Gyms that already own Olympic plates want a lat pulldown machine that is loaded with those plates. Each hand must move its own load, so that the user can pull with both together or with one at a time. The hands should move apart as they come down. When a handle is let go, loaded or empty, it must return to its start by itself.

The user sits facing the machine and is held down at the thighs. Users differ in height and change places often, so the seat must adjust with one hand. The heaviest user weighs 150 kg. The lightest who pulls the full load weighs 90 kg. The machine stands indoors, gets sweaty, and should last ten years at 500 pulls a day on each side. It arrives in parts and may be bolted to the floor. About 300 are needed a year.

| Need | Target or limit |
|---|---|
| Plates (given) | 50 mm bore, up to 450 mm across |
| Plate load for each hand | 150 kg, on at least 250 mm of free length |
| Plates stored on the machine | at least 500 kg |
| Vertical pull at the hand, as a share of plate weight | 0.5 to 0.8 |
| Vertical hand travel | at least 800 mm |
| Growth of the distance between the hands | at least 150 mm |
| Seat height | at least 150 mm of travel, steps of 20 mm at most |
| Thigh restraint height | at least 120 mm of travel, steps of 25 mm at most |
| Room, with plates on and moving | 2.1 m long, 1.5 m wide, 2.4 m high |
| Empty mass | 160 kg at most |
| Way in | every part through an 800 mm door |

# The design

**What the hands and thighs ask**

150 kg for each hand weighs 1470 N, and the hand may feel 0.5 to 0.8 of it. I compare two ways. A cable to a plate carriage gives 1.0, which is out. With a 2:1 pulley it gives 0.5 before friction, on the very edge, and it brings two guided carriages and two cables that need inspection. A lever with the plates on its tail sets the ratio by its geometry and returns by weight. I take two separate levers.

The loading horn lies √(560² + 125²) = 574 mm from the axle, and the middle of the grip about 878 mm. For a vertical pull the hand feels about 0.70 of the plate weight at the start, 0.66 with the horn level, and 0.60 after 65° of swing. The largest pull is therefore about 1.03 kN. Two such pulls less a 90 kg user leave 2 × 1.03 − 0.88 = 1.18 kN, so the thigh pads must hold 1.2 kN. The seat must carry 1.5 kN.

**Levers that spread the hands**

At rest the lever stands 39.5° up, with the grips about 1.87 m above the floor. A swing of 65° brings them down by about 935 mm. The side frames close toward the rear by 9° each, and the axles are square to them. With level axles the hands would spread by only about 5 mm in all. I tilt each axle 7°, outer end up, and the spread becomes about 230 mm. The horns then also rise outward, which keeps the plates on.

The lever is 75 × 50 × 3 tube on edge, bent outward 17°. Its worst moment is 1470 N × 0.574 m = 844 Nm. With the axle hole taken out, the section modulus is about 13.5 cm³, which gives 62 MPa in S235. The plates hang about 216 mm outboard of the lever's middle and twist it with 320 Nm. A brace leads part of that twist to a second place on the axle, 100 mm outboard.

The axle is 35 mm across with 25 mm journals, on bearings 278 mm apart. The outer one takes about (1470 × 315 + 1000 × 70) / 278 = 1.9 kN. A bought oval flanged unit, size 205, is rated at 14 kN dynamic. Its insert aligns itself, which a welded beam needs, and shims take up the end play.

The horns are 48 mm stainless tube, because plates would scrape paint off. The loading horn has a 6 mm wall: 1470 N × 179 mm over 7.4 cm³ is 36 MPa. A 2 mm wall would bring 82 MPa to a weld that every pull loads. The four storage horns carry a still load, so 2 mm is enough there: 125 kg gives 60 MPa.

A rubber bumper under the tail meets a bent stop rail, which lies parallel to the resting lever.

**Holding the sitter**

For the seat I weigh a sprung pin against a ratchet. A pin needs one hand while the other lifts the seat. With the ratchet, the sitter's weight does the locking: a square bar presses on an acetal strip in front of the post, and a pawl lies in a rack behind it. The weight acts about 283 mm from the tooth, and bar and tooth are 84 mm apart, so the bar presses with 1500 × 283 / 84 = 5 kN. Over 60 × 12 mm that is 7 MPa on the strip. Tipping the nose up by 9° frees the tooth, and the seat then runs on two ball bearings, with a spring taking part of its weight. Thirteen ledges 15 mm apart give 180 mm.

The thigh pads slide on two rods beside a hanging post, and a sprung pin locks them. They overhang the rods by about 288 mm, while the bushes span 88 mm. With plain steel at a friction of 0.2, lifting under both pads gives 2 × 0.2 × 288 / 88 = 1.3, and anything above 1 jams. PTFE-lined bushes at 0.08 bring it to 0.52, or 0.65 under one pad, 209 mm off centre. The rods have a 24.7 mm waist, so that small errors in their spacing don't bind. Eight holes 20 mm apart give 140 mm. The pin carries 1200 N over 112 mm², or 11 MPa in shear.

The centre tube carries both seat and thigh restraint, so it is S355. A 65 mm wide saddle plate leads the hanging post's moment toward that tube's side walls.

**A frame that comes through a door**

One welded frame would be 900 mm over the rails and about 1.5 m high, so it would not pass the door. I split it into two flat side frames, a floor frame, two ties, a rear member, a pivot beam and a centre frame, all bolted with M12. The bolts pass through plain holes in walls of 2.5 and 3 mm, so they get only 20 Nm, about 8 kN. The bearing and loading-horn bolts are worked by every pull and get welded spacers, which allow 90 and 40 Nm.

At 300 a year I avoid press tools and castings. Tubes are sawn, drilled in jigs and, where needed, bent at 300 mm radius (150 mm for the centre tube, 45 mm for the handles). Most plates are laser cut. Frames are MIG welded in fixtures and powder coated, with vents in closed tubes. Axles, rods, sleeves and pins are turned; rack and pawl are milled. Only the rubber shoes, horn rings and bumpers need moulds. The pads are routed plywood and foam under sewn covers. Bearings, bushes, grips, plugs and fasteners are bought.

Assembly starts with the floor frame. The first side frame, the ties and the second side frame follow, then rear member and pivot beam. The centre frame goes in with seat and thigh carriage already fitted. The levers are lowered between their posts with the bearings on their axles. On each side, the storage horns and the tread come last.

**Check against the brief**

- Plates: met. The horns fit the 50 mm bore, and the loading horns have 314 mm free. Held still, 150 kg gives 62 MPa in the lever (yield 235) and 36 MPa in the horn (yield 210).
- Storage: met, 500 kg on four horns.
- Pull: 0.60 to 0.70 from the plates, but not shown with the lever's own weight. Its heavier tail adds to the pull; with very light plates the share is bound to pass 0.8. The lightest load that stays within it must be worked out, and the tail made no heavier than the empty return needs.
- Hand travel: met, about 935 mm, with each lever free of the other.
- Spread: met, about 230 mm.
- Seat: met, 180 mm in steps of 15. The one-handed feel is to be tested.
- Thigh restraint: met, 140 mm in steps of 20.
- Room: met, about 1.9 × 1.35 × 2.2 m with plates on, even with the levers swung right over. Empty and at rest it is 1.82 × 1.28 × 2.01 m.
- Door: met, each bolted unit has a side below 800 mm.
- Mass: not shown yet. The model has 154 kg, without end stops and dampers. I spend weight on the thick loading horns and their 12 mm flanges, and save it elsewhere. A third pair of storage horns would add 2.6 kg, and rails and uprights of 3 mm S235 another 4.7 kg: 161 kg in all, 1 kg over. So four storage horns hold 125 kg each, and those tubes are 2.5 mm S355, which holds the bolts as well, since (2.5 / 3)² × 355 / 235 = 1.05. That leaves 6 kg for the end stops and dampers, which I guess at 5 kg; whatever they weigh beyond 6 kg must be saved elsewhere.
- Return when empty: to be tested. The tail is meant to be the heavier end over the whole swing; its surplus over friction and damper must be worked out.
- Return when loaded: missed. The lever comes back by itself, but it falls on its bumper unbraked.
- Ten years, 1.8 million pulls a side: to be tested, above all at the lever and horn welds. Their fatigue sum comes first, braked falls included.
- Sitter: not shown in full. Beyond strip and pin, the pawl, centre tube and saddle must be worked out for 1.5 and 1.2 kN.
- Sweat: to be tested. Paint, stainless horns and chromed rods face it; the rack, where the tooth rubs, must be kept greased.

Some weak spots remain. Nothing cushions the lower end of the swing: the user's reach ends the pull at about 65°. Pushed on, the grip meets the thigh yoke at 80 to 85° in the higher settings, and otherwise the lever meets the beam at 96°. That can crush a hand: a rubber stop must catch each lever at 70°, 150 mm before the yoke. Its place on the frame must be worked out together with the damper's. The tail bumper is for setting plates down, not for dropping them from the end of a pull. But a loaded handle will be let go there, at worst from the stop at 70°, so each lever needs a damper for 1470 N × 0.65 m = 0.96 kJ that still lets it return empty. It must brake evenly over the last 200 mm of the plates' fall, which puts 36 × 0.65 / 0.2 = 117 MPa on the loading horn; half that way would bend it. A damper ahead of the axle would also put 62 × 0.65 / 0.2 = 202 MPa on the lever, so it must act on the tail. The damper's place, stroke and force are still to be worked out. The M12 torque must be kept to, since the tube walls may dish slightly under the small washers. With more than 300 kg on one side and none on the other, the rear feet must be bolted to the floor. One side can hold 400 kg, so every machine must be bolted down.

The end stops and the dampers are not in the model that follows yet. They must be before release, and then 150 kg must be dropped on each side and the machine weighed again.

design.py (build123d, millimetres) builds the pieces and their assembly, and ends with product, the parts list, where each made piece names the folder of its shop programs. Its other words: bodies: what moves as one, the first standing still; joins: how the copies of a body hold; joints: a tree, each at 0 in the pose drawn; after: joints that move first; holds_by: the pair that keeps a setting, or hand, or load; stops: copies that meet at the end of a range; springs: their two ends; order: each copy with the way it comes from, and how far; show: about six seconds of the product at work; seat: steadied by a rider; carries: the load of its use; yearly: how many are made in a year; spec: the ratings, loads, sizes and flows of such a product; turn: leaves its place by turning. Part 1 of 2:

FILE: design.py
"""Plate-loaded wide pulldown with two independent levers. The seat end (-x) is the front."""
from collections import defaultdict
from dataclasses import dataclass
from math import atan, cos, degrees, radians, sin, sqrt, tan

from build123d import *


# Stock
WIDE, NARROW, CORNER = 75, 50, 5  # frame tube
WALL, THIN_WALL = 3, 2
DEEP, FLAT, LIGHT = (WIDE, NARROW, WALL), (NARROW, WIDE, WALL), (WIDE, NARROW, THIN_WALL)
SQUARE, STOUT = (NARROW, NARROW, THIN_WALL), (NARROW, NARROW, WALL)
STRONG = (WIDE, NARROW, 2.5)  # rails and uprights, of S355
HALF = NARROW / 2
THICK, PLATE, SHEET, CAP = 12, 6, 5, 2  # loading horns' flanges; other flanges; cheeks and gussets; end caps
BEND_R, CENTRE_BEND_R = 300, 150
M8, M10, M12 = 9, 11, 13.5  # clearance holes
VENT = 6  # lets the air out of a tube that is welded shut
EDGE, SLEEVE_EDGE = 0.5, 1  # chamfers on turned pieces
WELD_PLAY = 0.4  # of a tube or bar in the hole that it is welded into
# The frame's M12 bolts pass through plain holes and have lock nuts; they are tightened to 20 Nm (8 kN; the walls give way at 12 to 15 kN).
# The loading horns' M10 (40 Nm) and the bearings' M14 (90 Nm) bear on spacers, welded in and ground flush
SPACERS = {10: (16, 2.5), 14: (22, 3)}
FLANGE, FLANGE_PITCH = (75, 155), 120

# Base
SOLE, SOLE_RIM, SOLE_LIP = 12, 4, 5  # a rubber shoe round each foot plate
FOOT, FOOT_BOW, FOOT_R, ANCHOR_PITCH = (132, 92), 110, 8, 100
FRONT_FOOT_AT, REAR_FOOT_Y = 60, 380
FLOOR = SOLE + PLATE  # underside of the rails
BASE, DECK = FLOOR + WIDE / 2, FLOOR + WIDE
RAIL_X, RAIL_Y, SPLAY = -975, -425, 9  # the rails close toward the rear
FRONT_X, MIDDLE_X, REAR_X, REAR_LENGTH = -795, -365, 585, 880
FLOOR_FLANGE, FLOOR_FLANGE_AT, FLOOR_PITCH = (610, 60), 410, 280
RAIL_PLATE, RAIL_PLATE_PITCH = (70, 130), 90
TREAD, TREAD_T, TREAD_Y, TREAD_SLOT, TREAD_PITCH = (70, 225), 2, 210, (32, 12), (22, 54)
TREAD_RIVETS, RIVET_HOLE = [(0, -95), (0, 95), (-24, 0), (24, 0)], 4.9  # blind rivets 4.8

# Side frames: places along the rail, and along the upright
UPRIGHT_AT, UPRIGHT_LEAN, UPRIGHT_TOP = 705, 9, 1210
TIES_AT, HORNS_AT = (585, 995), (190,)
STOP_AT, STOP_LEGS = 1005, (205, 365)  # the stop rail leaves the upright square, so that it needs no mitre
LEG_AT, LEG_LEAN, LEG_KNEE, LEG_HORN_AT = 1415, -30, 420, 220

# Horns, for plates with the 50 mm Olympic bore
HORN_D, STORE_LENGTH, LOAD_LENGTH = 48, 295, 345
STORE_WALL, LOAD_WALL = 2, 6
HORN_SUNK, HORN_FILLET = 3, 6  # the tube is welded on both faces of its flange: in a recess behind, and with a fillet under the ring
STORE_FLANGE, STORE_PITCH = (60, 155), 110
LOAD_FLANGE, LOAD_PITCH = (125, 75), (95, 48)
RING_D, RING_T, RING_ROUND, RING_FIT = 72, 22, 4, 1  # the rubber ring is stretched on

# Levers, about the axle: x toward the tail, y inward. The tail is the heavier end over the whole swing
PIVOT_Z, PIVOT_IN, TILT, REST_ANGLE, SWING = 1390, 50, 7, 39.5, 96.3
OUTER_POST_AT, INNER_POST_AT, POST_TOP, POST_BOTTOM = -195, 115, 90, -210  # faces that carry the bearings
AXLE_D, JOURNAL_D, JOURNAL_END, SHAFT_HOLE = 35, 24.99, 2, 40  # journals 25 h7; the posts are open behind them
SHIM = (35, 25, 1)  # DIN 988; 0 to 2 at each shoulder take up the welded beam's tolerance
TAIL, LEVER_KNEE, LEVER_FLARE, LEVER_REACH = 700, 475, 17, 450
BRACE_OUT, BRACE_NOSE, BRACE_KNEE, BRACE_ANGLE = 100, 35, 110, 40
HORN_AT, BRACKET_ANGLE, BRACKET_END, STRUT_AT = (560, 125), 45, 90, 620
REST_AT, REST_SECTION, REST_PLATE, BUMPER = 620, (100, NARROW, WALL), (120, 60), (105, 50, 35)
BUMPER_PITCH, BUMPER_WEB, BUMPER_POCKET = 65, 10, 20  # screws in pockets
STANDOFF, STANDOFF_FIT = (12, 6.4), 1  # pushed into the rubber; the screws are tight on them
HANDLE_D, HANDLE_WALL, HANDLE_R, HANDLE_PROUD = 28, 4, 45, 2  # welded through the lever
HANDLE_AT, HANDLE_STEM, HANDLE_BEND, HANDLE_REACH, HANDLE_TURN = 45, 210, 118, 260, 13
GRIP_D, COLLAR_D, COLLAR_T = 33, 36, 10
COLLAR_AT = HANDLE_PROUD + WIDE + 5  # clear of the handle's lower weld
COLLAR_SCREW = (4, 4)
SPIGOT, GLUE_GAP = 16, 0.3  # the grip's cap is bonded into the handle with epoxy

# Centre frame and seat, heights along the seat post. The sitter's weight cocks the carriage: a square bar bears on a plastic
# strip on the post's front, and a pawl's tooth lies in the ratchet behind it. Tipped up by its nose, it runs on two ball bearings
POST_X, POST_LEAN, POST_TOE = -792, 4, PLATE / 2
RACK, RACK_FROM, RACK_TO = (50, 12), 222, 530
NOTCH_PITCH, RAMP, LAND, STEPS_DOWN, STEPS_UP = 15, 30, 0.5, 10, 2  # each ramp leads the tooth down onto a square ledge; greased
TRACK_W, TRACK_DEPTH = 14, 8.6  # groove for the rear roller
RACK_PLUG_D, RACK_PLUGS = 8, (RACK_FROM + 10, RACK_TO - 10)  # plug welds in the groove, beyond the roller's travel
SEAT_RANGE = [-STEPS_DOWN * NOTCH_PITCH + 1, STEPS_UP * NOTCH_PITCH + 8]  # tipped; at the lower stop the tooth is just over the last ledge
STOP_SCREW, STOP_HEAD, STOP_Y = (8, 10), (13, 8), 16  # the heads of two screws in the rack end the travel
STRIP_W, STRIP_FROM, STRIP_TO = 60, 200, 532
STRIP_SCREW, STRIP_HOLE, STRIP_SINK, STRIP_SCREWS = (5, 10), 5.5, 11.4, (212, 520)
STRIP_SLOT = 9  # the upper screw fixes the strip; it grows with heat under the lower one's washer, which is only snug (1 Nm)
LUG_AT, LUG_REACH, LUG_ROOT, LUG_END, LUG_EYE = 755, 34, 28, 8, 5
SEAT_Z, SEAT_X, SEAT_TIP = 530, -1005, 9  # top of the arm; middle of the pad; degrees that free the tooth
ARM_SECTION, ARM_FROM, ARM_TO = (NARROW, 80, THIN_WALL), -1140, -803
CHEEK = [(-15, 82), (-32, 62), (-52, 62), (-52, 0), (-10, -12), (72, -12), (126, 46), (126, 82)]  # about the bar
BAR, BAR_R, BAR_AT, TIP_AT = 16, 2, 382, 403
TOOTH_AT, TOOTH, TOOTH_RISE, PAWL, PAWL_GAP = 466, 6, 10, (15, 80), 2
HEEL = 3  # a ramp that keeps the tipped pawl's lower edge off the teeth
PAWL_AT, PAWL_SCREWS = TOOTH_AT + TOOTH - PAWL[1] / 2, (450, 420)
END_PLAY = 0.5  # of pawl and spring pin between the coated cheeks, which the screws draw in
FRONT_ROLLER, FRONT_ROLLER_AT = (8, 22, 7, 12.1), 454  # bearing 608: bore, outside, width, inner ring
REAR_ROLLER, REAR_ROLLER_AT, REAR_DOWEL = (10, 35, 11, 18), 400, (10, 40)  # bearing 6300, in a slot of the pawl
ROLLER_PLAY, DOWEL_PLAY = 0.5, 0.2  # the rear dowel is tight in its bearing; it and the front roller's pin are free in their forks
FORK_BACK, FORK_R = 20, 8
LINER, LINER_T, LINER_AT = (56, 84), 1.5, (40, 35)  # plastic side guides, bonded to the cheeks
SPRING_PIN_AT, SEAT_SPRING_D = (70, 456), 13
SPRING_PIN_D, HOOK_GROOVE, PIN_TAPPED = 16, (9, 4), 22
SEAT_SPRING_WIRE = 1.1  # it lifts 20 N at most, so that the tipped seat sinks by its weight
SEAT_PAD, SEAT_PAD_R, PAD_ROUND = (330, 285, 160), 40, 12  # length, width at the front and at the rear
SEAT_PLATE, SEAT_PITCH = (170, 135), (130, 110)
BOARD, FOAM, COVER, LAP = 12, 30, 1, 16  # inside of the pads
SEAM_AT, SEAM = BOARD + FOAM - PAD_ROUND, 6  # the top panel is sewn over the side band
HEM_NOTCH = 2  # the band's hem is cut away at the corners

# Thigh restraint, about the hanging post at the yoke's height. It slides on two rods; a sprung pin holds it
HANG_X, HANG_Z, HANG_BOTTOM = -400, 700, -235
SADDLE = (90, WIDE - 2 * CORNER)  # leads the hanging post's moment into the centre tube's side walls
ROD_D, HOLDER_D, HOLDER_LENGTH, SLEEVE_D, SLEEVE_SPAN = 25, 45, 50, 42, (-55, 30)
ROD_Y = HALF + HOLDER_D / 2  # far rod
ROD_GROUND, ROD_SCREW = 24.94, (8, 10)  # the ends are 25 f7 once chromed; each holder is reamed in line and clamps its rod
ROD_WAIST, ROD_SEAT, ROD_TAPER = 24.7, 45, 2  # the bushes run on a waist, whose play takes up the scatter of the two rods' pitch
BUSH_BORE, BUSH_D, BUSH_LENGTH, BUSH_FLANGE, BUSH_T = 25.03, 28, 11.5, 35, 1.5  # PTFE-lined, friction 0.08, so that the overhung yoke doesn't jam
INDEX_D, INDEX_PITCH, HOLES_DOWN, HOLES_UP, OVERRUN = 12.5, 20, 5, 2, 2
THIGH_RANGE = [-HOLES_DOWN * INDEX_PITCH - OVERRUN, HOLES_UP * INDEX_PITCH + OVERRUN]
STEM_SPAN, YOKE_AT, YOKE_SWEEP, YOKE_REACH = (-255, -48), -220, 18, 315
GUSSET_NOSE, GUSSET_RIM, GUSSET_GAP = (-95, 20), 7, 32
THIGH_PAD, THIGH_PAD_R, THIGH_PAD_AT, PAD_PLATE, PAD_PITCH = (104, 200), 20, 220, (50, 150), 120
PIN_AT, PIN_PLATE_AT, PIN_PLATE_W, PIN_GAP = 70, -41, 40, 3
BARREL_D, BARREL_LENGTH, GLAND_AF, GLAND_HEAD = 22, 78, 19, 7
KNOB_D, KNOB_HEAD, KNOB_NECK_D, KNOB_LENGTH = 30, 17, 20, 36
PIN_D, PIN_PLAY, PIN_OUT, PIN_TRAVEL = 12, 0.08, 12, 12
PIN_COLLAR, PIN_WAIST, PIN_STEM, PIN_THREAD = (14, 5), 9.5, 8, 14
BARREL_BORE, GUIDE_LENGTH, PIN_SPRING_D, PIN_SPRING_WIRE = 14.5, 20, 12.5, 1.2
GLAND_THREAD, GLAND_LENGTH, GLAND_RELIEF, BARREL_THREAD = (16, 1.5), 19, 3, 23

# Ratings in newtons: the user, the plates on one lever, the pull that lifts them, the thighs' push, the plates on one storage horn.
# With over 300 kg on one side and none on the other, the rear feet are bolted to the floor
USER, PLATES, PULL, THIGHS, STORED = 1500, 1470, 1000, 1200, 1225

# Oval flanged bearing unit UCFL205 for M14 bolts, whose grub screws grip the axle
UNIT_A = 130  # length of the flange
UNIT_W = 68  # width of the flange
UNIT_E = 99  # bolt spacing
UNIT_HOLE = 16  # bolt hole
UNIT_G = 14  # flange thickness
UNIT_HUB = 27  # height of the housing
UNIT_I = 16  # height of the bearing's middle
UNIT_BORE = 25  # shaft diameter
UNIT_SEAT = 52  # ball seat of the insert
UNIT_B = 34.1  # inner ring's length
UNIT_SHORT = 14.3  # inner ring from the middle to its short end
UNIT_BO = 17  # insert's outer ring width
UNIT_RIM = 33.7  # inner ring's outside
UNIT_GRUB = 6  # two grub screws, 120 degrees apart
UNIT_KEY = 3  # hexagon key for them
UNIT_END = 5  # grub screws from the long end
UNIT_HEIGHT = UNIT_I - UNIT_SHORT + UNIT_B

# Button heads (across, high, key), washers (outside, bore, thick) and tube plugs
BUTTON = {5: (9.5, 2.75, 3), 6: (10.5, 3.3, 4), 8: (14, 4.4, 5), 10: (17.5, 5.5, 6), 12: (21, 6.6, 8), 14: (24.5, 7.7, 10)}
WASHERS = {"Washer M5": (15, 5.3, 1), "Washer M6": (18, 6.4, 1.6), "Washer M8": (16, 8.4, 1.6), "Washer M10": (20, 10.5, 2),
           "Washer M12": (24, 13, 2.5), "Washer M14": (28, 15, 2.5), "Large washer": (37, 13, 3)}
PLUG_HEAD, PLUG_DEPTH = 6, 17

# Clevis pin ISO 2341 B 8 x 25 (h11, a slip fit in the front roller) and split pin ISO 1234 2 x 16
CLEVIS, CLEVIS_HEAD, CLEVIS_HOLE, CLEVIS_GRIP = (8, 25), (14, 3), 2, 21.5
SPLIT_PIN, SPLIT_EYE, SPLIT_OPEN = (1.75, 16), 3.5, 60

# Tee nut M8 x 11 and staple 80/8
TEE_NUT_FLANGE, TEE_NUT_BARREL = (22, 1.5), (9.8, 11)
STAPLE_CROWN, STAPLE_LEG, STAPLE_T, STAPLE_W, STAPLE_PITCH = 12.8, 8, 0.65, 0.95, 50

OUT, IN, AFT, FORE, DOWN = Rot(90, 0, 0), Rot(-90, 0, 0), Rot(0, 90, 0), Rot(0, -90, 0), Rot(180, 0, 0)  # where z points
ON_BASE = (Align.CENTER, Align.CENTER, Align.MIN)


def tand(angle):
    return tan(radians(angle))


def heading(place, way=(0, 0, 1)):
    return (place * Pos(way)).position - place.position


def mirrored(place, flip="y"):
    """The same place on the far side, for a piece that is symmetric in its own flip axis."""
    at, x, z = (Vector(v.X, -v.Y, v.Z) for v in (place.position, heading(place, (1, 0, 0)), heading(place)))
    return Plane(at, x_dir=-x if flip == "x" else x, z_dir=-z if flip == "z" else z).location


def grid(pitch):
    return [(i * pitch[0] / 2, j * pitch[1] / 2) for i in (-1, 1) for j in (-1, 1)]


def both(distance):
    return (-distance, distance)


@dataclass
class Drill:
    mouth: Location
    d: float
    depth: float
    bolt: int = 0
    tapped: bool = False


def across(z, d, x=0, depth=NARROW, bolt=0):
    """A hole through the broad faces of a frame tube."""
    return Drill(Pos(x, -HALF, z) * OUT, d, depth, bolt)


def bolted(z, bolt=12, x=0):
    """The hole for a bolt, or for its spacer."""
    return across(z, SPACERS[bolt][0] + WELD_PLAY if bolt in SPACERS else {8: M8, 12: M12}[bolt], x, bolt=bolt)


def side_vent(z, d=VENT):
    return Drill(Pos(0, HALF, z) * IN, d, 2 * WALL)


def vent(z, x=HALF):
    return Drill(Pos(x, 0, z) * (AFT if x > 0 else FORE), VENT, 2 * WALL)


@dataclass
class Tube:
    """A tube along its own z. An end is a distance (cut square), or the face that it butts on.
    With a bend (corner, angle, radius) it turns toward its own x, and the far end counts from the corner."""
    section: tuple
    place: Location
    start: object
    end: object
    holes: tuple = ()
    bend: tuple = None

    @property
    def leg(self):
        return Pos(0, 0, self.bend[0]) * Rot(0, self.bend[1], 0) if self.bend else Pos()

    def cut(self, far):
        """Distance, mitre and bevel of an end."""
        face, frame = (self.end, self.place * self.leg) if far else (self.start, self.place)
        if not isinstance(face, Location):
            return face, 0, 0
        face = frame.inverse() * face
        n = heading(face)
        return face.position.dot(n) / n.Z, degrees(atan(-n.X / n.Z)), degrees(atan(-n.Y / n.Z))

    def stock(self, far):
        """How far the tube reaches before that end is mitred."""
        at, mitre, bevel = self.cut(far)
        spare = (abs(tand(mitre)) * self.section[0] + abs(tand(bevel)) * self.section[1]) / 2
        return at + (1 if far else -1) * (spare + 2 if spare > 0.01 else 0)

    def tip(self, far=True):
        """A square end, looking out of the tube."""
        return self.place * (self.leg * Pos(0, 0, self.end) if far else Pos(0, 0, self.start) * DOWN)

    def mouths(self):
        """Where the bolts go in."""
        return [self.place * hole.mouth for hole in self.holes if hole.bolt]


# Side frame and base
SIDE = Pos(RAIL_X, RAIL_Y, 0) * Rot(0, 0, SPLAY)
RAIL = Tube(STRONG, SIDE * Pos(0, 0, BASE) * AFT, 0, Pos(REAR_X - HALF - PLATE, 0, 0) * AFT,
            [bolted(FLOOR_FLANGE_AT + k * FLOOR_PITCH) for k in (-1, 0, 1)])
FLANGE_BOLTS = [bolted(y) for y in both(FLANGE_PITCH / 2)]
RAIL_END = Pos((RAIL.place * Pos(0, 0, RAIL.cut(True)[0])).position) * AFT
FLOOR_SEAT = SIDE * Pos(FLOOR_FLANGE_AT, HALF, BASE) * IN
FLOOR_FACE = FLOOR_SEAT * Pos(0, 0, PLATE)
FRONT_MEMBER = Tube(DEEP, Pos(FRONT_X, 0, BASE) * IN, FLOOR_FACE, mirrored(FLOOR_FACE),
                    FLANGE_BOLTS + [across(at + y, RIVET_HOLE, x, 2 * WALL) for at in both(TREAD_Y) for x, y in TREAD_RIVETS])
MIDDLE_MEMBER = Tube(LIGHT, Pos(MIDDLE_X, 0, BASE) * IN, FLOOR_FACE, mirrored(FLOOR_FACE), [side_vent(0)])
REAR_MEMBER = Tube(DEEP, Pos(REAR_X, 0, BASE) * IN * Rot(0, 0, 90), *both(REAR_LENGTH / 2),
                   [bolted(at + y) for at in both(-RAIL_END.position.Y) for y in both(RAIL_PLATE_PITCH / 2)])
UPRIGHT = Tube(STRONG, SIDE * Pos(UPRIGHT_AT, 0, DECK) * Rot(0, UPRIGHT_LEAN, 0), Pos(0, 0, DECK), Pos(0, 0, UPRIGHT_TOP),
               [bolted(at + z) for row, pitch in ((TIES_AT, FLANGE_PITCH), (HORNS_AT, STORE_PITCH)) for at in row for z in both(pitch / 2)])
STOP_FALL = degrees(atan(tand(REST_ANGLE) * cos(radians(TILT))))  # parallel to the lever at rest
STOP_RAIL = Tube(DEEP, UPRIGHT.place * Pos(0, 0, STOP_AT) * AFT, WIDE / 2, STOP_LEGS[1],
                 [vent(WIDE, WIDE / 2)], (STOP_LEGS[0], STOP_FALL - UPRIGHT_LEAN, BEND_R))
STOP_TOP, STOP_UNDER = (STOP_RAIL.place * STOP_RAIL.leg * Pos(x, 0, 0) * FORE for x in both(WIDE / 2))
REAR_LEG = Tube(DEEP, SIDE * Pos(LEG_AT, 0, DECK) * Rot(0, LEG_LEAN, 0), Pos(0, 0, DECK), STOP_UNDER,
                [bolted(LEG_HORN_AT + z) for z in both(STORE_PITCH / 2)], (LEG_KNEE, UPRIGHT_LEAN - LEG_LEAN, BEND_R))
TIE_SEATS = [UPRIGHT.place * Pos(0, HALF, at) * IN for at in TIES_AT]


def tie(section, seat, holes):
    face = seat * Pos(0, 0, PLATE)
    return Tube(section, Pos(face.position.X, 0, face.position.Z) * IN * Rot(0, 0, 90), face, mirrored(face), holes)


LOWER_TIE = tie(SQUARE, TIE_SEATS[0], [vent(0)])
UPPER_TIE = tie(DEEP, TIE_SEATS[1], FLANGE_BOLTS)
STORE_SEATS = [tube.place * Pos(0, -HALF, at) * OUT for tube, at in ((UPRIGHT, HORNS_AT[0]), (REAR_LEG, LEG_HORN_AT))]

# Pivot beam: a V in plan, square to each side frame
HEAD = SIDE * Pos(UPRIGHT_AT + (UPRIGHT_TOP - DECK) * tand(UPRIGHT_LEAN), 0, UPRIGHT_TOP)
PIVOT = HEAD * Pos(0, PIVOT_IN, PIVOT_Z - UPRIGHT_TOP) * Rot(-TILT, 0, 0)
BEARING_SEATS = [PIVOT * Pos(0, at, 0) * way * Rot(0, 0, 90) for at, way in ((OUTER_POST_AT, IN), (INNER_POST_AT, OUT))]
NEAR_BEAM = Tube(DEEP, HEAD * Pos(0, 0, PLATE + HALF) * IN, BEARING_SEATS[0], IN, FLANGE_BOLTS)
FAR_BEAM = Tube(DEEP, mirrored(NEAR_BEAM.place, "x"), mirrored(BEARING_SEATS[0]), IN, FLANGE_BOLTS)
BEARING_HOLES = [bolted(z, 14) for z in both(UNIT_E / 2)] + [side_vent(0, SHAFT_HOLE)]
OUTER_POST = Tube(DEEP, PIVOT * Pos(0, OUTER_POST_AT - HALF, 0), POST_BOTTOM, POST_TOP, BEARING_HOLES)
INNER_POST = Tube(DEEP, PIVOT * Pos(0, INNER_POST_AT + HALF, 0) * Rot(0, 0, 180), HEAD * Pos(0, 0, PLATE + NARROW), POST_TOP, BEARING_HOLES)

# Lever
ARM = PIVOT * Rot(0, REST_ANGLE, 0)
LEVER_BEND = (LEVER_KNEE, LEVER_FLARE, BEND_R)
HANDLE_MOUTH = Pos(0, 0, LEVER_KNEE) * Rot(0, LEVER_FLARE, 0) * Pos(0, WIDE / 2, LEVER_REACH - HANDLE_AT) * IN
LEVER = Tube(FLAT, ARM * FORE * Rot(0, 0, -90), -TAIL, LEVER_REACH,
             [Drill(Pos(HALF, 0, 0) * AFT, AXLE_D + WELD_PLAY, NARROW), Drill(HANDLE_MOUTH, HANDLE_D + WELD_PLAY, WIDE), vent(-TAIL / 2, -HALF)], LEVER_BEND)
LEVER_TOP, LEVER_UNDER, LEVER_SIDE = ARM * Pos(0, 0, WIDE / 2), ARM * Pos(0, 0, -WIDE / 2), ARM * Pos(0, -HALF, 0) * OUT
BRACE_LINE = ARM * Pos(0, -BRACE_OUT, 0) * AFT
BRACE_MITRE = BRACE_LINE * Pos(0, 0, BRACE_KNEE) * Rot(-BRACE_ANGLE / 2, 0, 0)
BRACE_STUB = Tube(SQUARE, BRACE_LINE, -BRACE_NOSE, BRACE_MITRE, [across(0, AXLE_D + WELD_PLAY), vent(BRACE_KNEE / 2)])
BRACE = Tube(SQUARE, BRACE_MITRE * Rot(-BRACE_ANGLE / 2, 0, 0), BRACE_MITRE, LEVER_SIDE)
BRACKET = Tube(DEEP, ARM * Pos(HORN_AT[0], 0, HORN_AT[1]) * Rot(0, BRACKET_ANGLE, 0), LEVER_TOP, BRACKET_END,
               [bolted(z, 10, x) for z, x in grid(LOAD_PITCH)] + [vent(-HALF, WIDE / 2)])

STRUT = Tube(SQUARE, ARM * Pos(STRUT_AT, 0, 0), LEVER_TOP, BRACKET.place * Pos(WIDE / 2, 0, 0) * AFT, [side_vent(WIDE)])
LOAD_SEAT = BRACKET.place * Pos(0, -HALF, 0) * OUT * Rot(0, 0, 90)
REST_FACE = STOP_TOP * Pos(0, 0, BUMPER[2] + PLATE)
REST_BLOCK = Tube(REST_SECTION, ARM * Pos(REST_AT, 0, 0) * DOWN, LEVER_UNDER, REST_FACE)
REST_SEAT = Plane((REST_BLOCK.place * Pos(0, 0, REST_BLOCK.cut(True)[0])).position, heading(ARM, (1, 0, 0)), -heading(STOP_TOP)).location
HANDLE = LEVER.place * HANDLE_MOUTH * Pos(0, 0, HANDLE_PROUD) * DOWN * Rot(0, 0, 180 + HANDLE_TURN)
HANDLE_END = Pos(0, 0, HANDLE_STEM) * Rot(0, HANDLE_BEND, 0) * Pos(0, 0, HANDLE_REACH)
AXLE_BODY = INNER_POST_AT - OUTER_POST_AT - 2 * (UNIT_HEIGHT + SHIM[2])

JOURNAL = UNIT_HEIGHT + SHIM[2] - JOURNAL_END

# Centre frame and seat
POST = Pos(POST_X, 0, BASE + HALF + PLATE) * Rot(0, POST_LEAN, 0)
CENTRE_FOOT = Pos(FRONT_X, 0, BASE + HALF)
CENTRE_HEAD = Pos(UPPER_TIE.place.position) * Pos(-HALF, 0, 0) * FORE
CENTRE_TUBE = Tube(FLAT, POST, -POST_TOE, CENTRE_HEAD * Pos(0, 0, PLATE),
                   [vent(LUG_AT + 80), *(Drill(Pos(-HALF, 0, z) * FORE, STRIP_SCREW[0], 2 * WALL, tapped=True) for z in STRIP_SCREWS)],
                   ((CENTRE_HEAD.position.Z - POST.position.Z) / cos(radians(POST_LEAN)), 90 - POST_LEAN, CENTRE_BEND_R))
RACK_FACE, STRIP_FACE = HALF + RACK[1], -HALF - SHEET
NOTCH_DEPTH = (NOTCH_PITCH - LAND) * tand(RAMP)
LEDGES = [TOOTH_AT + k * NOTCH_PITCH for k in range(-STEPS_DOWN, STEPS_UP + 1)]
TIP_LINE = Pos(RACK_FACE, 0, TIP_AT)
TIPPED = TIP_LINE * Rot(0, SEAT_TIP, 0) * TIP_LINE.inverse()
PAWL_X, PAWL_FACE = RACK_FACE + PAWL_GAP + PAWL[0] / 2, RACK_FACE + PAWL_GAP
PAWL_PLACE = POST * Pos(PAWL_FACE + PAWL[0], 0, PAWL_AT) * FORE
PAWL_ENDS = [(TIPPED * Pos(x, 0, PAWL_AT + z)).position.Z  # where the tipped pawl meets the stop screws
             for x, z in ((PAWL_X + 2, -PAWL[1] / 2), (RACK_FACE - NOTCH_DEPTH + TOOTH * tand(RAMP), PAWL[1] / 2))]
RACK_STOPS = [end + travel + head for end, travel, head in zip(PAWL_ENDS, SEAT_RANGE, both(STOP_HEAD[0] / 2))]
SEAT_PINS = [POST * Pos(PAWL_X, 0, z) for z in PAWL_SCREWS] + [POST * Pos(SPRING_PIN_AT[0], 0, SPRING_PIN_AT[1])]
SEAT_BAR = POST * Pos(STRIP_FACE - BAR / 2, 0, BAR_AT)
FRONT_ROLLER_X = RACK_FACE + (STRIP_FACE - FRONT_ROLLER[1] / 2 - RACK_FACE) / cos(radians(SEAT_TIP)) - (FRONT_ROLLER_AT - TIP_AT) * tand(SEAT_TIP)
FRONT_AXIS, REAR_AXIS = POST * Pos(FRONT_ROLLER_X, 0, FRONT_ROLLER_AT) * OUT, POST * Pos(PAWL_X, 0, REAR_ROLLER_AT) * OUT
FORK_GAP, PAWL_SLOT = (roller[2] + 2 * ROLLER_PLAY for roller in (FRONT_ROLLER, REAR_ROLLER))
SLOT_END = REAR_ROLLER_AT + REAR_ROLLER[1] / 2 - PAWL_AT
STRIP_AT = (STRIP_FROM + STRIP_TO) / 2
STRIP_FREE, STRIP_FIXED = ((z - STRIP_AT, 0, SHEET) for z in STRIP_SCREWS)
SEAT_ARM = Tube(ARM_SECTION, Pos(0, 0, SEAT_Z - HALF) * AFT, ARM_FROM, ARM_TO, [vent(SEAT_X)])
CHEEK_GAP = ARM_SECTION[1]
PAWL_LENGTH = CHEEK_GAP - END_PLAY
LUG = POST * Pos(HALF, SHEET / 2, LUG_AT) * OUT
SPRING_EYE, SPRING_PIN = (POST * Pos(HALF + LUG_REACH, 0, LUG_AT)).position, SEAT_PINS[2].position
SPRING_LINE = Plane(SPRING_PIN, (0, 1, 0), SPRING_EYE - SPRING_PIN).location * Pos(0, 0, SPRING_PIN_D / 2)
SEAT_SPRING_LENGTH = round((SPRING_EYE - SPRING_PIN).length - SPRING_PIN_D / 2 - LUG_END - 2)  # between its hooks, in the pin's groove and the lug's eye

# Thigh restraint
THIGH = Pos(HANG_X, 0, HANG_Z) * Rot(0, POST_LEAN, 0)
SADDLE_Z = CENTRE_HEAD.position.Z - HALF - PLATE
SADDLE_PLACE = Pos(HANG_X + (SADDLE_Z - HANG_Z) * tand(POST_LEAN), 0, SADDLE_Z)
HANGING_POST = Tube(STOUT, THIGH, HANG_BOTTOM, SADDLE_PLACE,
                    [Drill(Pos(-HALF, 0, PIN_AT + k * INDEX_PITCH) * FORE, INDEX_D, 3 * WALL) for k in range(-HOLES_DOWN, HOLES_UP + 1)])
HOLDERS_AT = (SLEEVE_SPAN[0] - BUSH_T + THIGH_RANGE[0] - HOLDER_LENGTH, SLEEVE_SPAN[1] + BUSH_T + THIGH_RANGE[1])
ROD_LENGTH = HOLDERS_AT[1] - HOLDERS_AT[0] + HOLDER_LENGTH + 3
HOLDER_MOUTH, COLLAR_MOUTH = Pos(HOLDER_D / 2, 0, HOLDER_LENGTH / 2) * AFT, Pos(COLLAR_D / 2, 0, COLLAR_T / 2) * AFT
SLEEVE_LENGTH = SLEEVE_SPAN[1] - SLEEVE_SPAN[0]
YOKE_STEM = Tube(SQUARE, THIGH * AFT, *STEM_SPAN, [vent(sum(STEM_SPAN) / 2)])
YOKE_ARM = Tube(SQUARE, THIGH * Pos(YOKE_AT, 0, 0) * Rot(0, 0, -YOKE_SWEEP) * OUT * Rot(0, 0, 180), THIGH * Pos(0, -HALF, 0) * OUT, YOKE_REACH,
                [bolted(THIGH_PAD_AT + z, 8) for z in both(PAD_PITCH / 2)])
PULL_PIN = THIGH * Pos(-HALF - PIN_GAP, 0, PIN_AT) * FORE  # the barrel's nose; z toward the knob
GLAND_AT = BARREL_LENGTH - GLAND_LENGTH
KNOB_AT = BARREL_LENGTH + GLAND_HEAD + 1
PIN_SPRING_LENGTH = GLAND_AT - GUIDE_LENGTH - PIN_COLLAR[1]
SEAT_SCREWS, PAD_SCREWS = grid(SEAT_PITCH), [(0, y) for y in both(PAD_PITCH / 2)]


# Tubes
def bent_path(start, bend, end):
    corner, angle, radius = bend
    with BuildLine(Plane.XZ) as path:
        FilletPolyline((0, start), (0, corner), (end * sin(radians(angle)), corner + end * cos(radians(angle))), radius=radius)
    return path.line


def cut_tube(tube):
    w, h, wall = tube.section
    start, end = tube.stock(False), tube.stock(True)
    path = tube.bend and bent_path(start, tube.bend, end)
    with BuildPart() as part:
        with BuildSketch(Plane.XY.offset(start)):
            RectangleRounded(w, h, CORNER)
            RectangleRounded(w - 2 * wall, h - 2 * wall, CORNER - wall, mode=Mode.SUBTRACT)
        if tube.bend:
            sweep(path=path)
        else:
            extrude(amount=end - start)
        for far, frame, keep in ((False, Pos(), Keep.TOP), (True, tube.leg, Keep.BOTTOM)):
            at, mitre, bevel = tube.cut(far)
            if tube.stock(far) != at:
                split(bisect_by=Plane(frame * Plane((0, 0, at), z_dir=(-tand(mitre), -tand(bevel), 1)).location), keep=keep)
        for hole in tube.holes:
            with Locations(hole.mouth):
                Hole(hole.d / 2, hole.depth)
    return part.part


def make_rail(): return cut_tube(RAIL)
def make_upright(): return cut_tube(UPRIGHT)
def make_stop_rail(): return cut_tube(STOP_RAIL)
def make_rear_leg(): return cut_tube(REAR_LEG)
def make_front_member(): return cut_tube(FRONT_MEMBER)
def make_middle_member(): return cut_tube(MIDDLE_MEMBER)
def make_rear_member(): return cut_tube(REAR_MEMBER)
def make_lower_tie(): return cut_tube(LOWER_TIE)
def make_upper_tie(): return cut_tube(UPPER_TIE)
def make_near_beam(): return cut_tube(NEAR_BEAM)
def make_far_beam(): return cut_tube(FAR_BEAM)
def make_outer_post(): return cut_tube(OUTER_POST)
def make_inner_post(): return cut_tube(INNER_POST)
def make_lever(): return cut_tube(LEVER)
def make_brace_stub(): return cut_tube(BRACE_STUB)
def make_brace(): return cut_tube(BRACE)
def make_bracket(): return cut_tube(BRACKET)
def make_strut(): return cut_tube(STRUT)
def make_rest_block(): return cut_tube(REST_BLOCK)
def make_centre_tube(): return cut_tube(CENTRE_TUBE)
def make_hanging_post(): return cut_tube(HANGING_POST)
def make_seat_arm(): return cut_tube(SEAT_ARM)
def make_yoke_stem(): return cut_tube(YOKE_STEM)
def make_yoke_arm(): return cut_tube(YOKE_ARM)


def ring(outside, inside, length, edge=0):
    with BuildPart() as part:
        Cylinder(outside / 2, length, align=ON_BASE)
        if edge:
            chamfer(part.edges().filter_by(GeomType.CIRCLE), edge)
        if inside:
            Hole(inside / 2)
    return part.part


def bent_round(outside, inside, start):
    path = bent_path(start, (HANDLE_STEM, HANDLE_BEND, HANDLE_R), HANDLE_REACH)
    with BuildPart() as part:
        with BuildSketch(Plane.XY.offset(start)):
            Circle(outside / 2)
            Circle(inside / 2, mode=Mode.SUBTRACT)
        sweep(path=path)
    return part.part


def make_handle(): return bent_round(HANDLE_D, HANDLE_D - 2 * HANDLE_WALL, 0)
def make_grip(): return bent_round(GRIP_D, HANDLE_D, COLLAR_AT + COLLAR_T)
def make_storage_horn(): return ring(HORN_D, HORN_D - 2 * STORE_WALL, STORE_LENGTH)
def make_loading_horn(): return ring(HORN_D, HORN_D - 2 * LOAD_WALL, LOAD_LENGTH)
def spacer(d, wall): return ring(d, d - 2 * wall, NARROW)
def make_spacer_m10(): return spacer(*SPACERS[10])
def make_spacer_m14(): return spacer(*SPACERS[14])


# Plates
def plate(size, thickness, radius, holes=(), d=M12, bore=0):
    with BuildPart() as part:
        with BuildSketch():
            RectangleRounded(*size, radius)
            if holes:
                with Locations(*holes):
                    Circle(d / 2, mode=Mode.SUBTRACT)
            if bore:
                Circle(bore / 2, mode=Mode.SUBTRACT)
        extrude(amount=thickness)
    return part.part


def pair(pitch):
    return [(0, y) for y in both(pitch / 2)]


ANCHORS = [(x, 0) for x in both(ANCHOR_PITCH / 2)]
BUMPER_SCREWS = [(x, 0) for x in both(BUMPER_PITCH / 2)]


def make_cap(): return plate(DEEP[:2], CAP, CORNER)
def make_square_cap(): return plate(SQUARE[:2], CAP, CORNER)
def make_arm_cap(): return plate(ARM_SECTION[:2], CAP, CORNER)
def make_flange(): return plate(FLANGE, PLATE, 8, pair(FLANGE_PITCH))
def make_floor_flange(): return plate(FLOOR_FLANGE, PLATE, 8, [(k * FLOOR_PITCH, 0) for k in (-1, 0, 1)])
def make_rail_plate(): return plate(RAIL_PLATE, PLATE, 8, pair(RAIL_PLATE_PITCH))
def make_storage_flange(): return plate(STORE_FLANGE, PLATE, 28, pair(STORE_PITCH), bore=HORN_D + WELD_PLAY)
def make_loading_flange(): return plate(LOAD_FLANGE, THICK, 8, grid(LOAD_PITCH), M10, bore=HORN_D + WELD_PLAY)
def make_rest_plate(): return plate(REST_PLATE, PLATE, 5, BUMPER_SCREWS, 6)
def make_saddle(): return plate(SADDLE, PLATE, 8)
def make_seat_bar(): return plate((BAR, BAR), CHEEK_GAP, BAR_R)
def make_liner(): return plate(LINER, LINER_T, 6)
def make_seat_plate(): return plate(SEAT_PLATE, SHEET, 15, SEAT_SCREWS, M8)
def make_pad_plate(): return plate(PAD_PLATE, SHEET, 8, PAD_SCREWS, M8)


def foot_outline(grow=0):
    with BuildSketch() as outline:
        Rectangle(*FOOT)
        for x in both(FOOT_BOW - FOOT[0] / 2):
            with Locations((x, 0)):
                Circle(FOOT_BOW, mode=Mode.INTERSECT)
        fillet([v for v in outline.vertices() if abs(v.Y) > 1], FOOT_R)
        if grow:
            offset(amount=grow)
    return outline.sketch


def make_foot(): return slab(foot_outline(), 0, PLATE, holes=ANCHORS, d=M10)


def make_wear_strip():
    with BuildPart() as part:
        add(plate((STRIP_TO - STRIP_FROM, STRIP_W), SHEET, 5))
        with BuildSketch(Plane(STRIP_FREE)):
            SlotOverall(STRIP_SLOT, STRIP_HOLE)
        extrude(amount=-SHEET, mode=Mode.SUBTRACT)
        with Locations(STRIP_FIXED):
            CounterSinkHole(STRIP_HOLE / 2, STRIP_SINK / 2, counter_sink_angle=90)
    return part.part


def make_foot_flange():  # the post's square end is welded into a window
    with BuildPart() as part:
        add(make_flange())
        with BuildSketch():
            with Locations((POST_X - FRONT_X - POST_TOE * tand(POST_LEAN), 0)):
                RectangleRounded(NARROW + 2 * WELD_PLAY, WIDE + WELD_PLAY, CORNER)
        extrude(amount=PLATE, mode=Mode.SUBTRACT)
    return part.part


def make_tread():
    with BuildPart() as part:
        with BuildSketch():
            RectangleRounded(*TREAD, 4)
            with GridLocations(2 * TREAD_PITCH[0], TREAD_PITCH[1], 2, 4):
                SlotOverall(*TREAD_SLOT, rotation=90, mode=Mode.SUBTRACT)
            with GridLocations(0, TREAD_PITCH[1], 1, 3):
                SlotOverall(*TREAD_SLOT, rotation=90, mode=Mode.SUBTRACT)
            with Locations(*TREAD_RIVETS):
                Circle(RIVET_HOLE / 2 + 0.2, mode=Mode.SUBTRACT)
        extrude(amount=TREAD_T)
    return part.part


def make_cheek():
    with BuildPart() as part:
        with BuildSketch() as outline:
            Polygon(*CHEEK, align=None)
            fillet(outline.vertices(), 6)
            with Locations(*[(at.X, at.Z) for at in (pin.position - SEAT_BAR.position for pin in SEAT_PINS)]):
                Circle(M10 / 2, mode=Mode.SUBTRACT)
        extrude(amount=SHEET)
    return part.part


def make_roller_lug():
    foot = SEAT_Z - FRONT_AXIS.position.Z
    with BuildPart() as part:
        with BuildSketch() as outline:
            Polygon((-FORK_BACK, foot), (FORK_R, foot), (FORK_R, FORK_R), (-FORK_R, FORK_R), align=None)
            fillet(outline.vertices().group_by(Axis.Y)[-1], FORK_R - 1)
            Circle((CLEVIS[0] + 2 * DOWEL_PLAY) / 2, mode=Mode.SUBTRACT)
        extrude(amount=SHEET)
    return part.part


def make_spring_lug():
    with BuildPart() as part:
        with BuildSketch() as outline:
            Polygon((0, -LUG_ROOT / 2), (LUG_REACH + LUG_END, -LUG_END), (LUG_REACH + LUG_END, LUG_END), (0, LUG_ROOT / 2), align=None)
            fillet(outline.vertices().group_by(Axis.X)[-1], 6)
            with Locations((LUG_REACH, 0)):
                Circle(LUG_EYE / 2, mode=Mode.SUBTRACT)
        extrude(amount=SHEET)
    return part.part

def make_gusset():
    rim = SLEEVE_D / 2 + GUSSET_RIM
    half = [(rim, ROD_Y + rim), (-rim / 2, ROD_Y + rim), GUSSET_NOSE]
    with BuildPart() as part:
        with BuildSketch() as outline:
            Polygon(*half, *[(x, -y) for x, y in reversed(half)], align=None)
            fillet(outline.vertices().filter_by_position(Axis.X, -rim, rim), rim - 3)
            Rectangle(2 * GUSSET_GAP, 2 * GUSSET_GAP, mode=Mode.SUBTRACT)
            with Locations(*pair(2 * ROD_Y)):
                Circle((SLEEVE_D + WELD_PLAY) / 2, mode=Mode.SUBTRACT)
        extrude(amount=SHEET)
    return part.part


def make_pin_plate():
    with BuildPart() as part:
        with BuildSketch() as outline:
            with Locations((PIN_PLATE_W / 2, 0)):
                Rectangle(PIN_AT - HALF - SHEET + PIN_PLATE_W / 2, PIN_PLATE_W, align=(Align.MAX, Align.CENTER))
            fillet(outline.vertices().group_by(Axis.X)[-1], 15)
            Circle((BARREL_D + WELD_PLAY) / 2, mode=Mode.SUBTRACT)
        extrude(amount=PLATE)
    return part.part

# Milled and moulded pieces
def make_rack():
    with BuildPart() as part:
        with Locations((RACK_FROM, 0, 0)):
            Box(RACK_TO - RACK_FROM, *RACK, align=(Align.MIN, Align.CENTER, Align.MIN))
        with BuildSketch(Plane.XZ):
            with Locations(*[(x, RACK[1]) for x in LEDGES]):
                Polygon((0, 0), (0, -NOTCH_DEPTH), (NOTCH_PITCH - LAND, 0), align=None)
        extrude(amount=RACK[0] / 2, both=True, mode=Mode.SUBTRACT)
        with Locations(((RACK_FROM + RACK_TO) / 2, 0, RACK[1])):
            Box(RACK_TO - RACK_FROM, TRACK_W, 2 * TRACK_DEPTH, mode=Mode.SUBTRACT)
        with Locations(*[(x, STOP_Y, 0) for x in RACK_STOPS]):
            Hole(STOP_SCREW[0] / 2)
        with Locations(*[(x, 0, 0) for x in RACK_PLUGS]):
            Hole(RACK_PLUG_D / 2)
    return part.part


def make_pawl():
    thick, end = PAWL[0], PAWL[1] / 2
    root, tip = thick + PAWL_GAP + NOTCH_DEPTH, thick + TOOTH_RISE
    with BuildPart() as part:
        with BuildSketch(Plane.XZ):
            Polygon((-end, 0), (end, 0), (end, root - TOOTH * tand(RAMP)), (end - TOOTH + (root - tip) / tand(RAMP), tip), (end - TOOTH, tip),
                    (end - TOOTH, thick), (HEEL / tand(RAMP) - end, thick), (-end, thick - HEEL), align=None)
        extrude(amount=PAWL_LENGTH / 2, both=True)
        with BuildSketch():
            SlotCenterPoint((-end, 0), (SLOT_END, 0), PAWL_SLOT)
        extrude(amount=thick, mode=Mode.SUBTRACT)
        with Locations(*[Pos(z - PAWL_AT, y, thick / 2) * OUT for z in PAWL_SCREWS for y in both(PAWL_LENGTH / 2)]):
            Hole(10 / 2, PIN_TAPPED)
        with Locations(Pos(REAR_ROLLER_AT - PAWL_AT, 0, thick / 2) * OUT):
            Hole((REAR_DOWEL[0] + DOWEL_PLAY) / 2, PAWL_LENGTH)
    return part.part


def make_sole():
    with BuildPart() as part:
        add(slab(foot_outline(SOLE_RIM), 0, SOLE + SOLE_LIP, 3, ANCHORS, M10))
        with BuildSketch(Plane.XY.offset(SOLE)):
            add(foot_outline())
        extrude(amount=SOLE_LIP, mode=Mode.SUBTRACT)
    return part.part


def make_horn_ring():
    with BuildPart() as part:
        Cylinder(RING_D / 2, RING_T, align=ON_BASE)
        fillet(part.edges().group_by(Axis.Z)[-1], RING_ROUND)
        with Locations(DOWN):
            CounterSinkHole((HORN_D - RING_FIT) / 2, HORN_D / 2 + HORN_FILLET + 1, counter_sink_angle=90)
    return part.part


def make_bumper():
    with BuildPart() as part:
        with BuildSketch():
            RectangleRounded(*BUMPER[:2], 6)
        extrude(amount=BUMPER[2], taper=3)
        fillet(part.edges().group_by(Axis.Z)[-1], 2)
        with Locations(*[(x, y, BUMPER[2]) for x, y in BUMPER_SCREWS]):
            CounterBoreHole((STANDOFF[0] - STANDOFF_FIT) / 2, BUMPER_POCKET / 2, BUMPER[2] - BUMPER_WEB)
        with Locations((0, 0, BUMPER[2])):
            Hole(BUMPER_POCKET / 2, BUMPER[2] - BUMPER_WEB)
    return part.part


# Turned pieces: outlines as (diameter, z)
def turned(outside, inside=()):
    inside = inside or [(0, outside[0][1]), (0, outside[-1][1])]
    with BuildPart() as part:
        with BuildSketch(Plane.XZ):
            Polygon(*[(d / 2, z) for d, z in [*outside, *reversed(inside)]], align=None)
        revolve(axis=Axis.Z)
    return part.part


AXLE_HALF = [(AXLE_D, AXLE_BODY / 2 - 1), (AXLE_D - 2, AXLE_BODY / 2), (JOURNAL_D, AXLE_BODY / 2),
             (JOURNAL_D, AXLE_BODY / 2 + JOURNAL - 1), (JOURNAL_D - 2, AXLE_BODY / 2 + JOURNAL)]
ROD_HALF = [(ROD_GROUND - 2 * SLEEVE_EDGE, 0), (ROD_GROUND, SLEEVE_EDGE), (ROD_GROUND, ROD_SEAT), (ROD_WAIST, ROD_SEAT + ROD_TAPER)]
GUIDE_ROD = ROD_HALF + [(d, ROD_LENGTH - z) for d, z in reversed(ROD_HALF)]
PIN_END = KNOB_AT + PIN_THREAD
PLUNGER = [(PIN_D - PIN_PLAY - 3, -PIN_OUT), (PIN_D - PIN_PLAY, -PIN_OUT + 1.5), (PIN_D - PIN_PLAY, GUIDE_LENGTH), (PIN_COLLAR[0], GUIDE_LENGTH),
           (PIN_COLLAR[0], GUIDE_LENGTH + PIN_COLLAR[1]), (PIN_WAIST, GUIDE_LENGTH + PIN_COLLAR[1]), (PIN_WAIST, GLAND_AT - PIN_TRAVEL),
           (PIN_STEM, GLAND_AT - PIN_TRAVEL), (PIN_STEM, PIN_END - 1), (PIN_STEM - 2, PIN_END)]
KNOB = [(KNOB_NECK_D - 2, 0), (KNOB_NECK_D, 1), (KNOB_NECK_D, KNOB_LENGTH - KNOB_HEAD), (KNOB_D - 4, KNOB_LENGTH - KNOB_HEAD),
        (KNOB_D, KNOB_LENGTH - KNOB_HEAD + 2), (KNOB_D, KNOB_LENGTH - 3), (KNOB_D - 6, KNOB_LENGTH)]
SPIGOT_D = HANDLE_D - 2 * HANDLE_WALL - GLUE_GAP
GRIP_CAP = [(SPIGOT_D - 1, -SPIGOT), (SPIGOT_D, -SPIGOT + 2), (SPIGOT_D, 0), (COLLAR_D, 0), (COLLAR_D, COLLAR_T - 3), (COLLAR_D - 6, COLLAR_T)]
GLAND = [(GLAND_THREAD[0] - 2, -GLAND_LENGTH), (GLAND_THREAD[0], -GLAND_LENGTH + 1), (GLAND_THREAD[0], -GLAND_RELIEF),
         (GLAND_THREAD[0] - 2.4, -GLAND_RELIEF), (GLAND_THREAD[0] - 2.4, 0)]
GLAND_BORE, COLLAR_BORE = PIN_STEM + 0.5, HANDLE_D + 1
KNOB_HOLE = PIN_THREAD + 4


def make_axle(): return turned([(d, -z) for d, z in reversed(AXLE_HALF)] + AXLE_HALF)
def make_plunger(): return turned(PLUNGER)
def make_grip_cap(): return turned(GRIP_CAP)
def make_guide_rod(): return turned(GUIDE_ROD)


def make_sleeve():
    with BuildPart() as part:
        add(ring(SLEEVE_D, BUSH_D, SLEEVE_LENGTH, SLEEVE_EDGE))
        chamfer([e for e in part.edges().filter_by(GeomType.CIRCLE) if e.radius < BUSH_D / 2 + 1], BUSH_T)
    return part.part


def locking_ring(blank, mouth, screw):
    with BuildPart() as part:
        add(blank)
        with Locations(mouth):
            Hole(screw[0] / 2, mouth.position.X)
    return part.part


def make_collar(): return locking_ring(ring(COLLAR_D, COLLAR_BORE, COLLAR_T, EDGE), COLLAR_MOUTH, COLLAR_SCREW)


def make_holder():
    with BuildPart() as part:
        add(ring(HOLDER_D, ROD_D, HOLDER_LENGTH, SLEEVE_EDGE))
        chamfer([e for e in part.edges().filter_by(GeomType.CIRCLE) if e.radius < ROD_D / 2 + 1], EDGE)
    return locking_ring(part.part, HOLDER_MOUTH, ROD_SCREW)


def make_barrel():
    with BuildPart() as part:
        add(ring(BARREL_D, PIN_D, BARREL_LENGTH, EDGE))
        with Locations((0, 0, BARREL_LENGTH)):
            Hole(BARREL_BORE / 2, BARREL_LENGTH - GUIDE_LENGTH)
            Hole(GLAND_THREAD[0] / 2, BARREL_THREAD)
    return part.part


def make_gland():
    with BuildPart() as part:
        add(turned(GLAND))
        with BuildSketch():
            RegularPolygon(GLAND_AF / 2, 6, major_radius=False)
        extrude(amount=GLAND_HEAD)
        Hole(GLAND_BORE / 2)
    return part.part


def make_knob():
    with BuildPart() as part:
        add(turned(KNOB))
        Hole(PIN_STEM / 2, KNOB_HOLE)
    return part.part


def make_spring_pin():
    with BuildPart() as part:
        Cylinder(SPRING_PIN_D / 2, PAWL_LENGTH)
        chamfer(part.edges().filter_by(GeomType.CIRCLE), EDGE)
        Cylinder(SPRING_PIN_D / 2, HOOK_GROOVE[1], mode=Mode.SUBTRACT)
        Cylinder(HOOK_GROOVE[0] / 2, HOOK_GROOVE[1])
        with Locations(*[(0, 0, z) for z in both(PAWL_LENGTH / 2)]):
            Hole(10 / 2, PIN_TAPPED)
    return part.part


def make_seat_spring(): return ring(SEAT_SPRING_D, SEAT_SPRING_D - 2 * SEAT_SPRING_WIRE, SEAT_SPRING_LENGTH)
def make_pin_spring(): return ring(PIN_SPRING_D, PIN_SPRING_D - 2 * PIN_SPRING_WIRE, PIN_SPRING_LENGTH)


# Pads: board, foam and a cover of coated cloth, sewn from a top panel and a side band whose hem is stapled under the board
def seat_outline(grow=0):
    length, front, rear = SEAT_PAD
    with BuildSketch() as outline:
        Polygon((-length / 2, -front / 2), (length / 2, -rear / 2), (length / 2, rear / 2), (-length / 2, front / 2), align=None)
        fillet(outline.vertices(), SEAT_PAD_R)
        offset(amount=grow - COVER)
    return outline.sketch


def thigh_outline(grow=0):
    with BuildSketch() as outline:
        RectangleRounded(*THIGH_PAD, THIGH_PAD_R)
        offset(amount=grow - COVER)
    return outline.sketch


def slab(outline, bottom, top, edge=0, holes=(), d=TEE_NUT_BARREL[0]):
    with BuildPart() as part:
        with BuildSketch(Plane.XY.offset(bottom)):
            add(outline)
        extrude(amount=top - bottom)
        if edge:
            fillet(part.edges().group_by(Axis.Z)[-1], edge)
        if holes:
            with Locations(*holes):
                Hole(d / 2)
    return part.part


def cover(outline):
    outside, inside = (slab(outline(COVER + t), SEAM_AT - SEAM, BOARD + FOAM + t, PAD_ROUND + t) for t in (COVER, 0))
    with BuildPart() as part:
        add(outside)
        add(inside, mode=Mode.SUBTRACT)
    return part.part


def hems(outline):
    """Length and middle of each straight side's hem: x inward, y up."""
    sides = outline().edges().filter_by(GeomType.LINE)
    inward = [((side % 0) * (side % 0).dot(side @ 0) - side @ 0).normalized() for side in sides]
    return [(side.length - 2 * HEM_NOTCH, Plane(side @ 0.5, way, way.cross(Vector(0, 0, 1)))) for side, way in zip(sides, inward)]


def band(outline):
    with BuildPart() as part:
        with BuildSketch(Plane.XY.offset(COVER)):
            add(outline(COVER))
            add(outline(), mode=Mode.SUBTRACT)
        extrude(amount=SEAM_AT - COVER)
        for length, plane in hems(outline):
            with BuildSketch(plane):
                with Locations((COVER, COVER)):
                    Circle(2 * COVER)
                    Circle(COVER, mode=Mode.SUBTRACT)
                    Rectangle(2 * COVER, 2 * COVER, align=Align.MAX, mode=Mode.INTERSECT)
                with Locations((COVER, 0)):
                    Rectangle(LAP - COVER, COVER, align=(Align.MIN, Align.MAX))
            extrude(amount=length / 2, both=True)
    return part.part


def make_seat_board(): return slab(seat_outline(), 0, BOARD, holes=SEAT_SCREWS)
def make_seat_foam(): return slab(seat_outline(), BOARD, BOARD + FOAM, PAD_ROUND)
def make_seat_cover(): return cover(seat_outline)
def make_seat_band(): return band(seat_outline)
def make_thigh_board(): return slab(thigh_outline(), 0, BOARD, holes=PAD_SCREWS)
def make_thigh_foam(): return slab(thigh_outline(), BOARD, BOARD + FOAM, PAD_ROUND)
def make_thigh_cover(): return cover(thigh_outline)
def make_thigh_band(): return band(thigh_outline)


# Bought parts
def socket(key, top, depth):
    with BuildPart() as part:
        with BuildSketch(Plane.XY.offset(top)):
            RegularPolygon(key / 2, 6, major_radius=False)
        extrude(amount=-depth)
    return part.part


def make_screw(d, length):
    head, high, key = BUTTON[d]
    with BuildPart() as part:
        with BuildSketch(Plane.XZ):
            with BuildLine():
                Polyline((0.2 * head, high), (0, high), (0, -length), (d / 2, -length), (d / 2, 0), (head / 2, 0), (head / 2, 0.15 * high))
                RadiusArc((head / 2, 0.15 * high), (0.2 * head, high), -0.6 * head)
            make_face()
        revolve(axis=Axis.Z)
        add(socket(key, high, 0.6 * high), mode=Mode.SUBTRACT)
    return part.part


def socket_screw(outline, key, depth):
    with BuildPart() as part:
        add(turned(outline))
        add(socket(key, outline[-1][1], depth), mode=Mode.SUBTRACT)
    return part.part


def make_stop_screw():
    (d, length), (head, high) = STOP_SCREW, STOP_HEAD
    return socket_screw([(d, -length), (d, 0), (head, 0), (head, 0.9 * high), (0.9 * head, high)], 6, 4.4)


def make_strip_screw():
    d, length = STRIP_SCREW
    return socket_screw([(d, -length), (d, -0.62 * d), (2.24 * d, 0)], 3, 2)


def make_set_screw(d, length): return socket_screw([(0.8 * d, -length), (d, 0.1 * d - length), (d, 0)], d / 2, 0.4 * length)
def make_dowel(d, length): return ring(d, 0, length, d / 10)
def make_inner_ring(bore, outside, width, shoulder): return ring(shoulder, bore, width)
def make_outer_ring(bore, outside, width, shoulder): return ring(outside, shoulder + 0.1, width, 0.3)


def make_clevis_pin():
    (d, length), (head, high) = CLEVIS, CLEVIS_HEAD
    with BuildPart() as part:
        add(turned([(0.8 * d, -length), (d, 2 - length), (d, 0), (head, 0), (head, high - 1), (head - 2, high)]))
        with Locations(Pos(0, 0, -CLEVIS_GRIP) * AFT):
            Hole(CLEVIS_HOLE / 2)
    return part.part


def make_split_pin():  # opened, with its eye seated on the clevis pin; its half-round wire is drawn round
    (d, length), knee = SPLIT_PIN, CLEVIS[0] + 0.1
    with BuildPart() as part:
        add(turned([(d, -knee - d / 2), (d, d / 2)]))
        with Locations(Pos(0, 0, 0.4 * SPLIT_EYE) * OUT):
            Torus(SPLIT_EYE / 2 - d / 4, d / 4)
        with Locations(*[Pos(0, 0, -knee) * Rot(0, 180 + angle, 0) for angle in both(SPLIT_OPEN)]):
            Cylinder(d / 4, length - knee, align=ON_BASE)
    return part.part
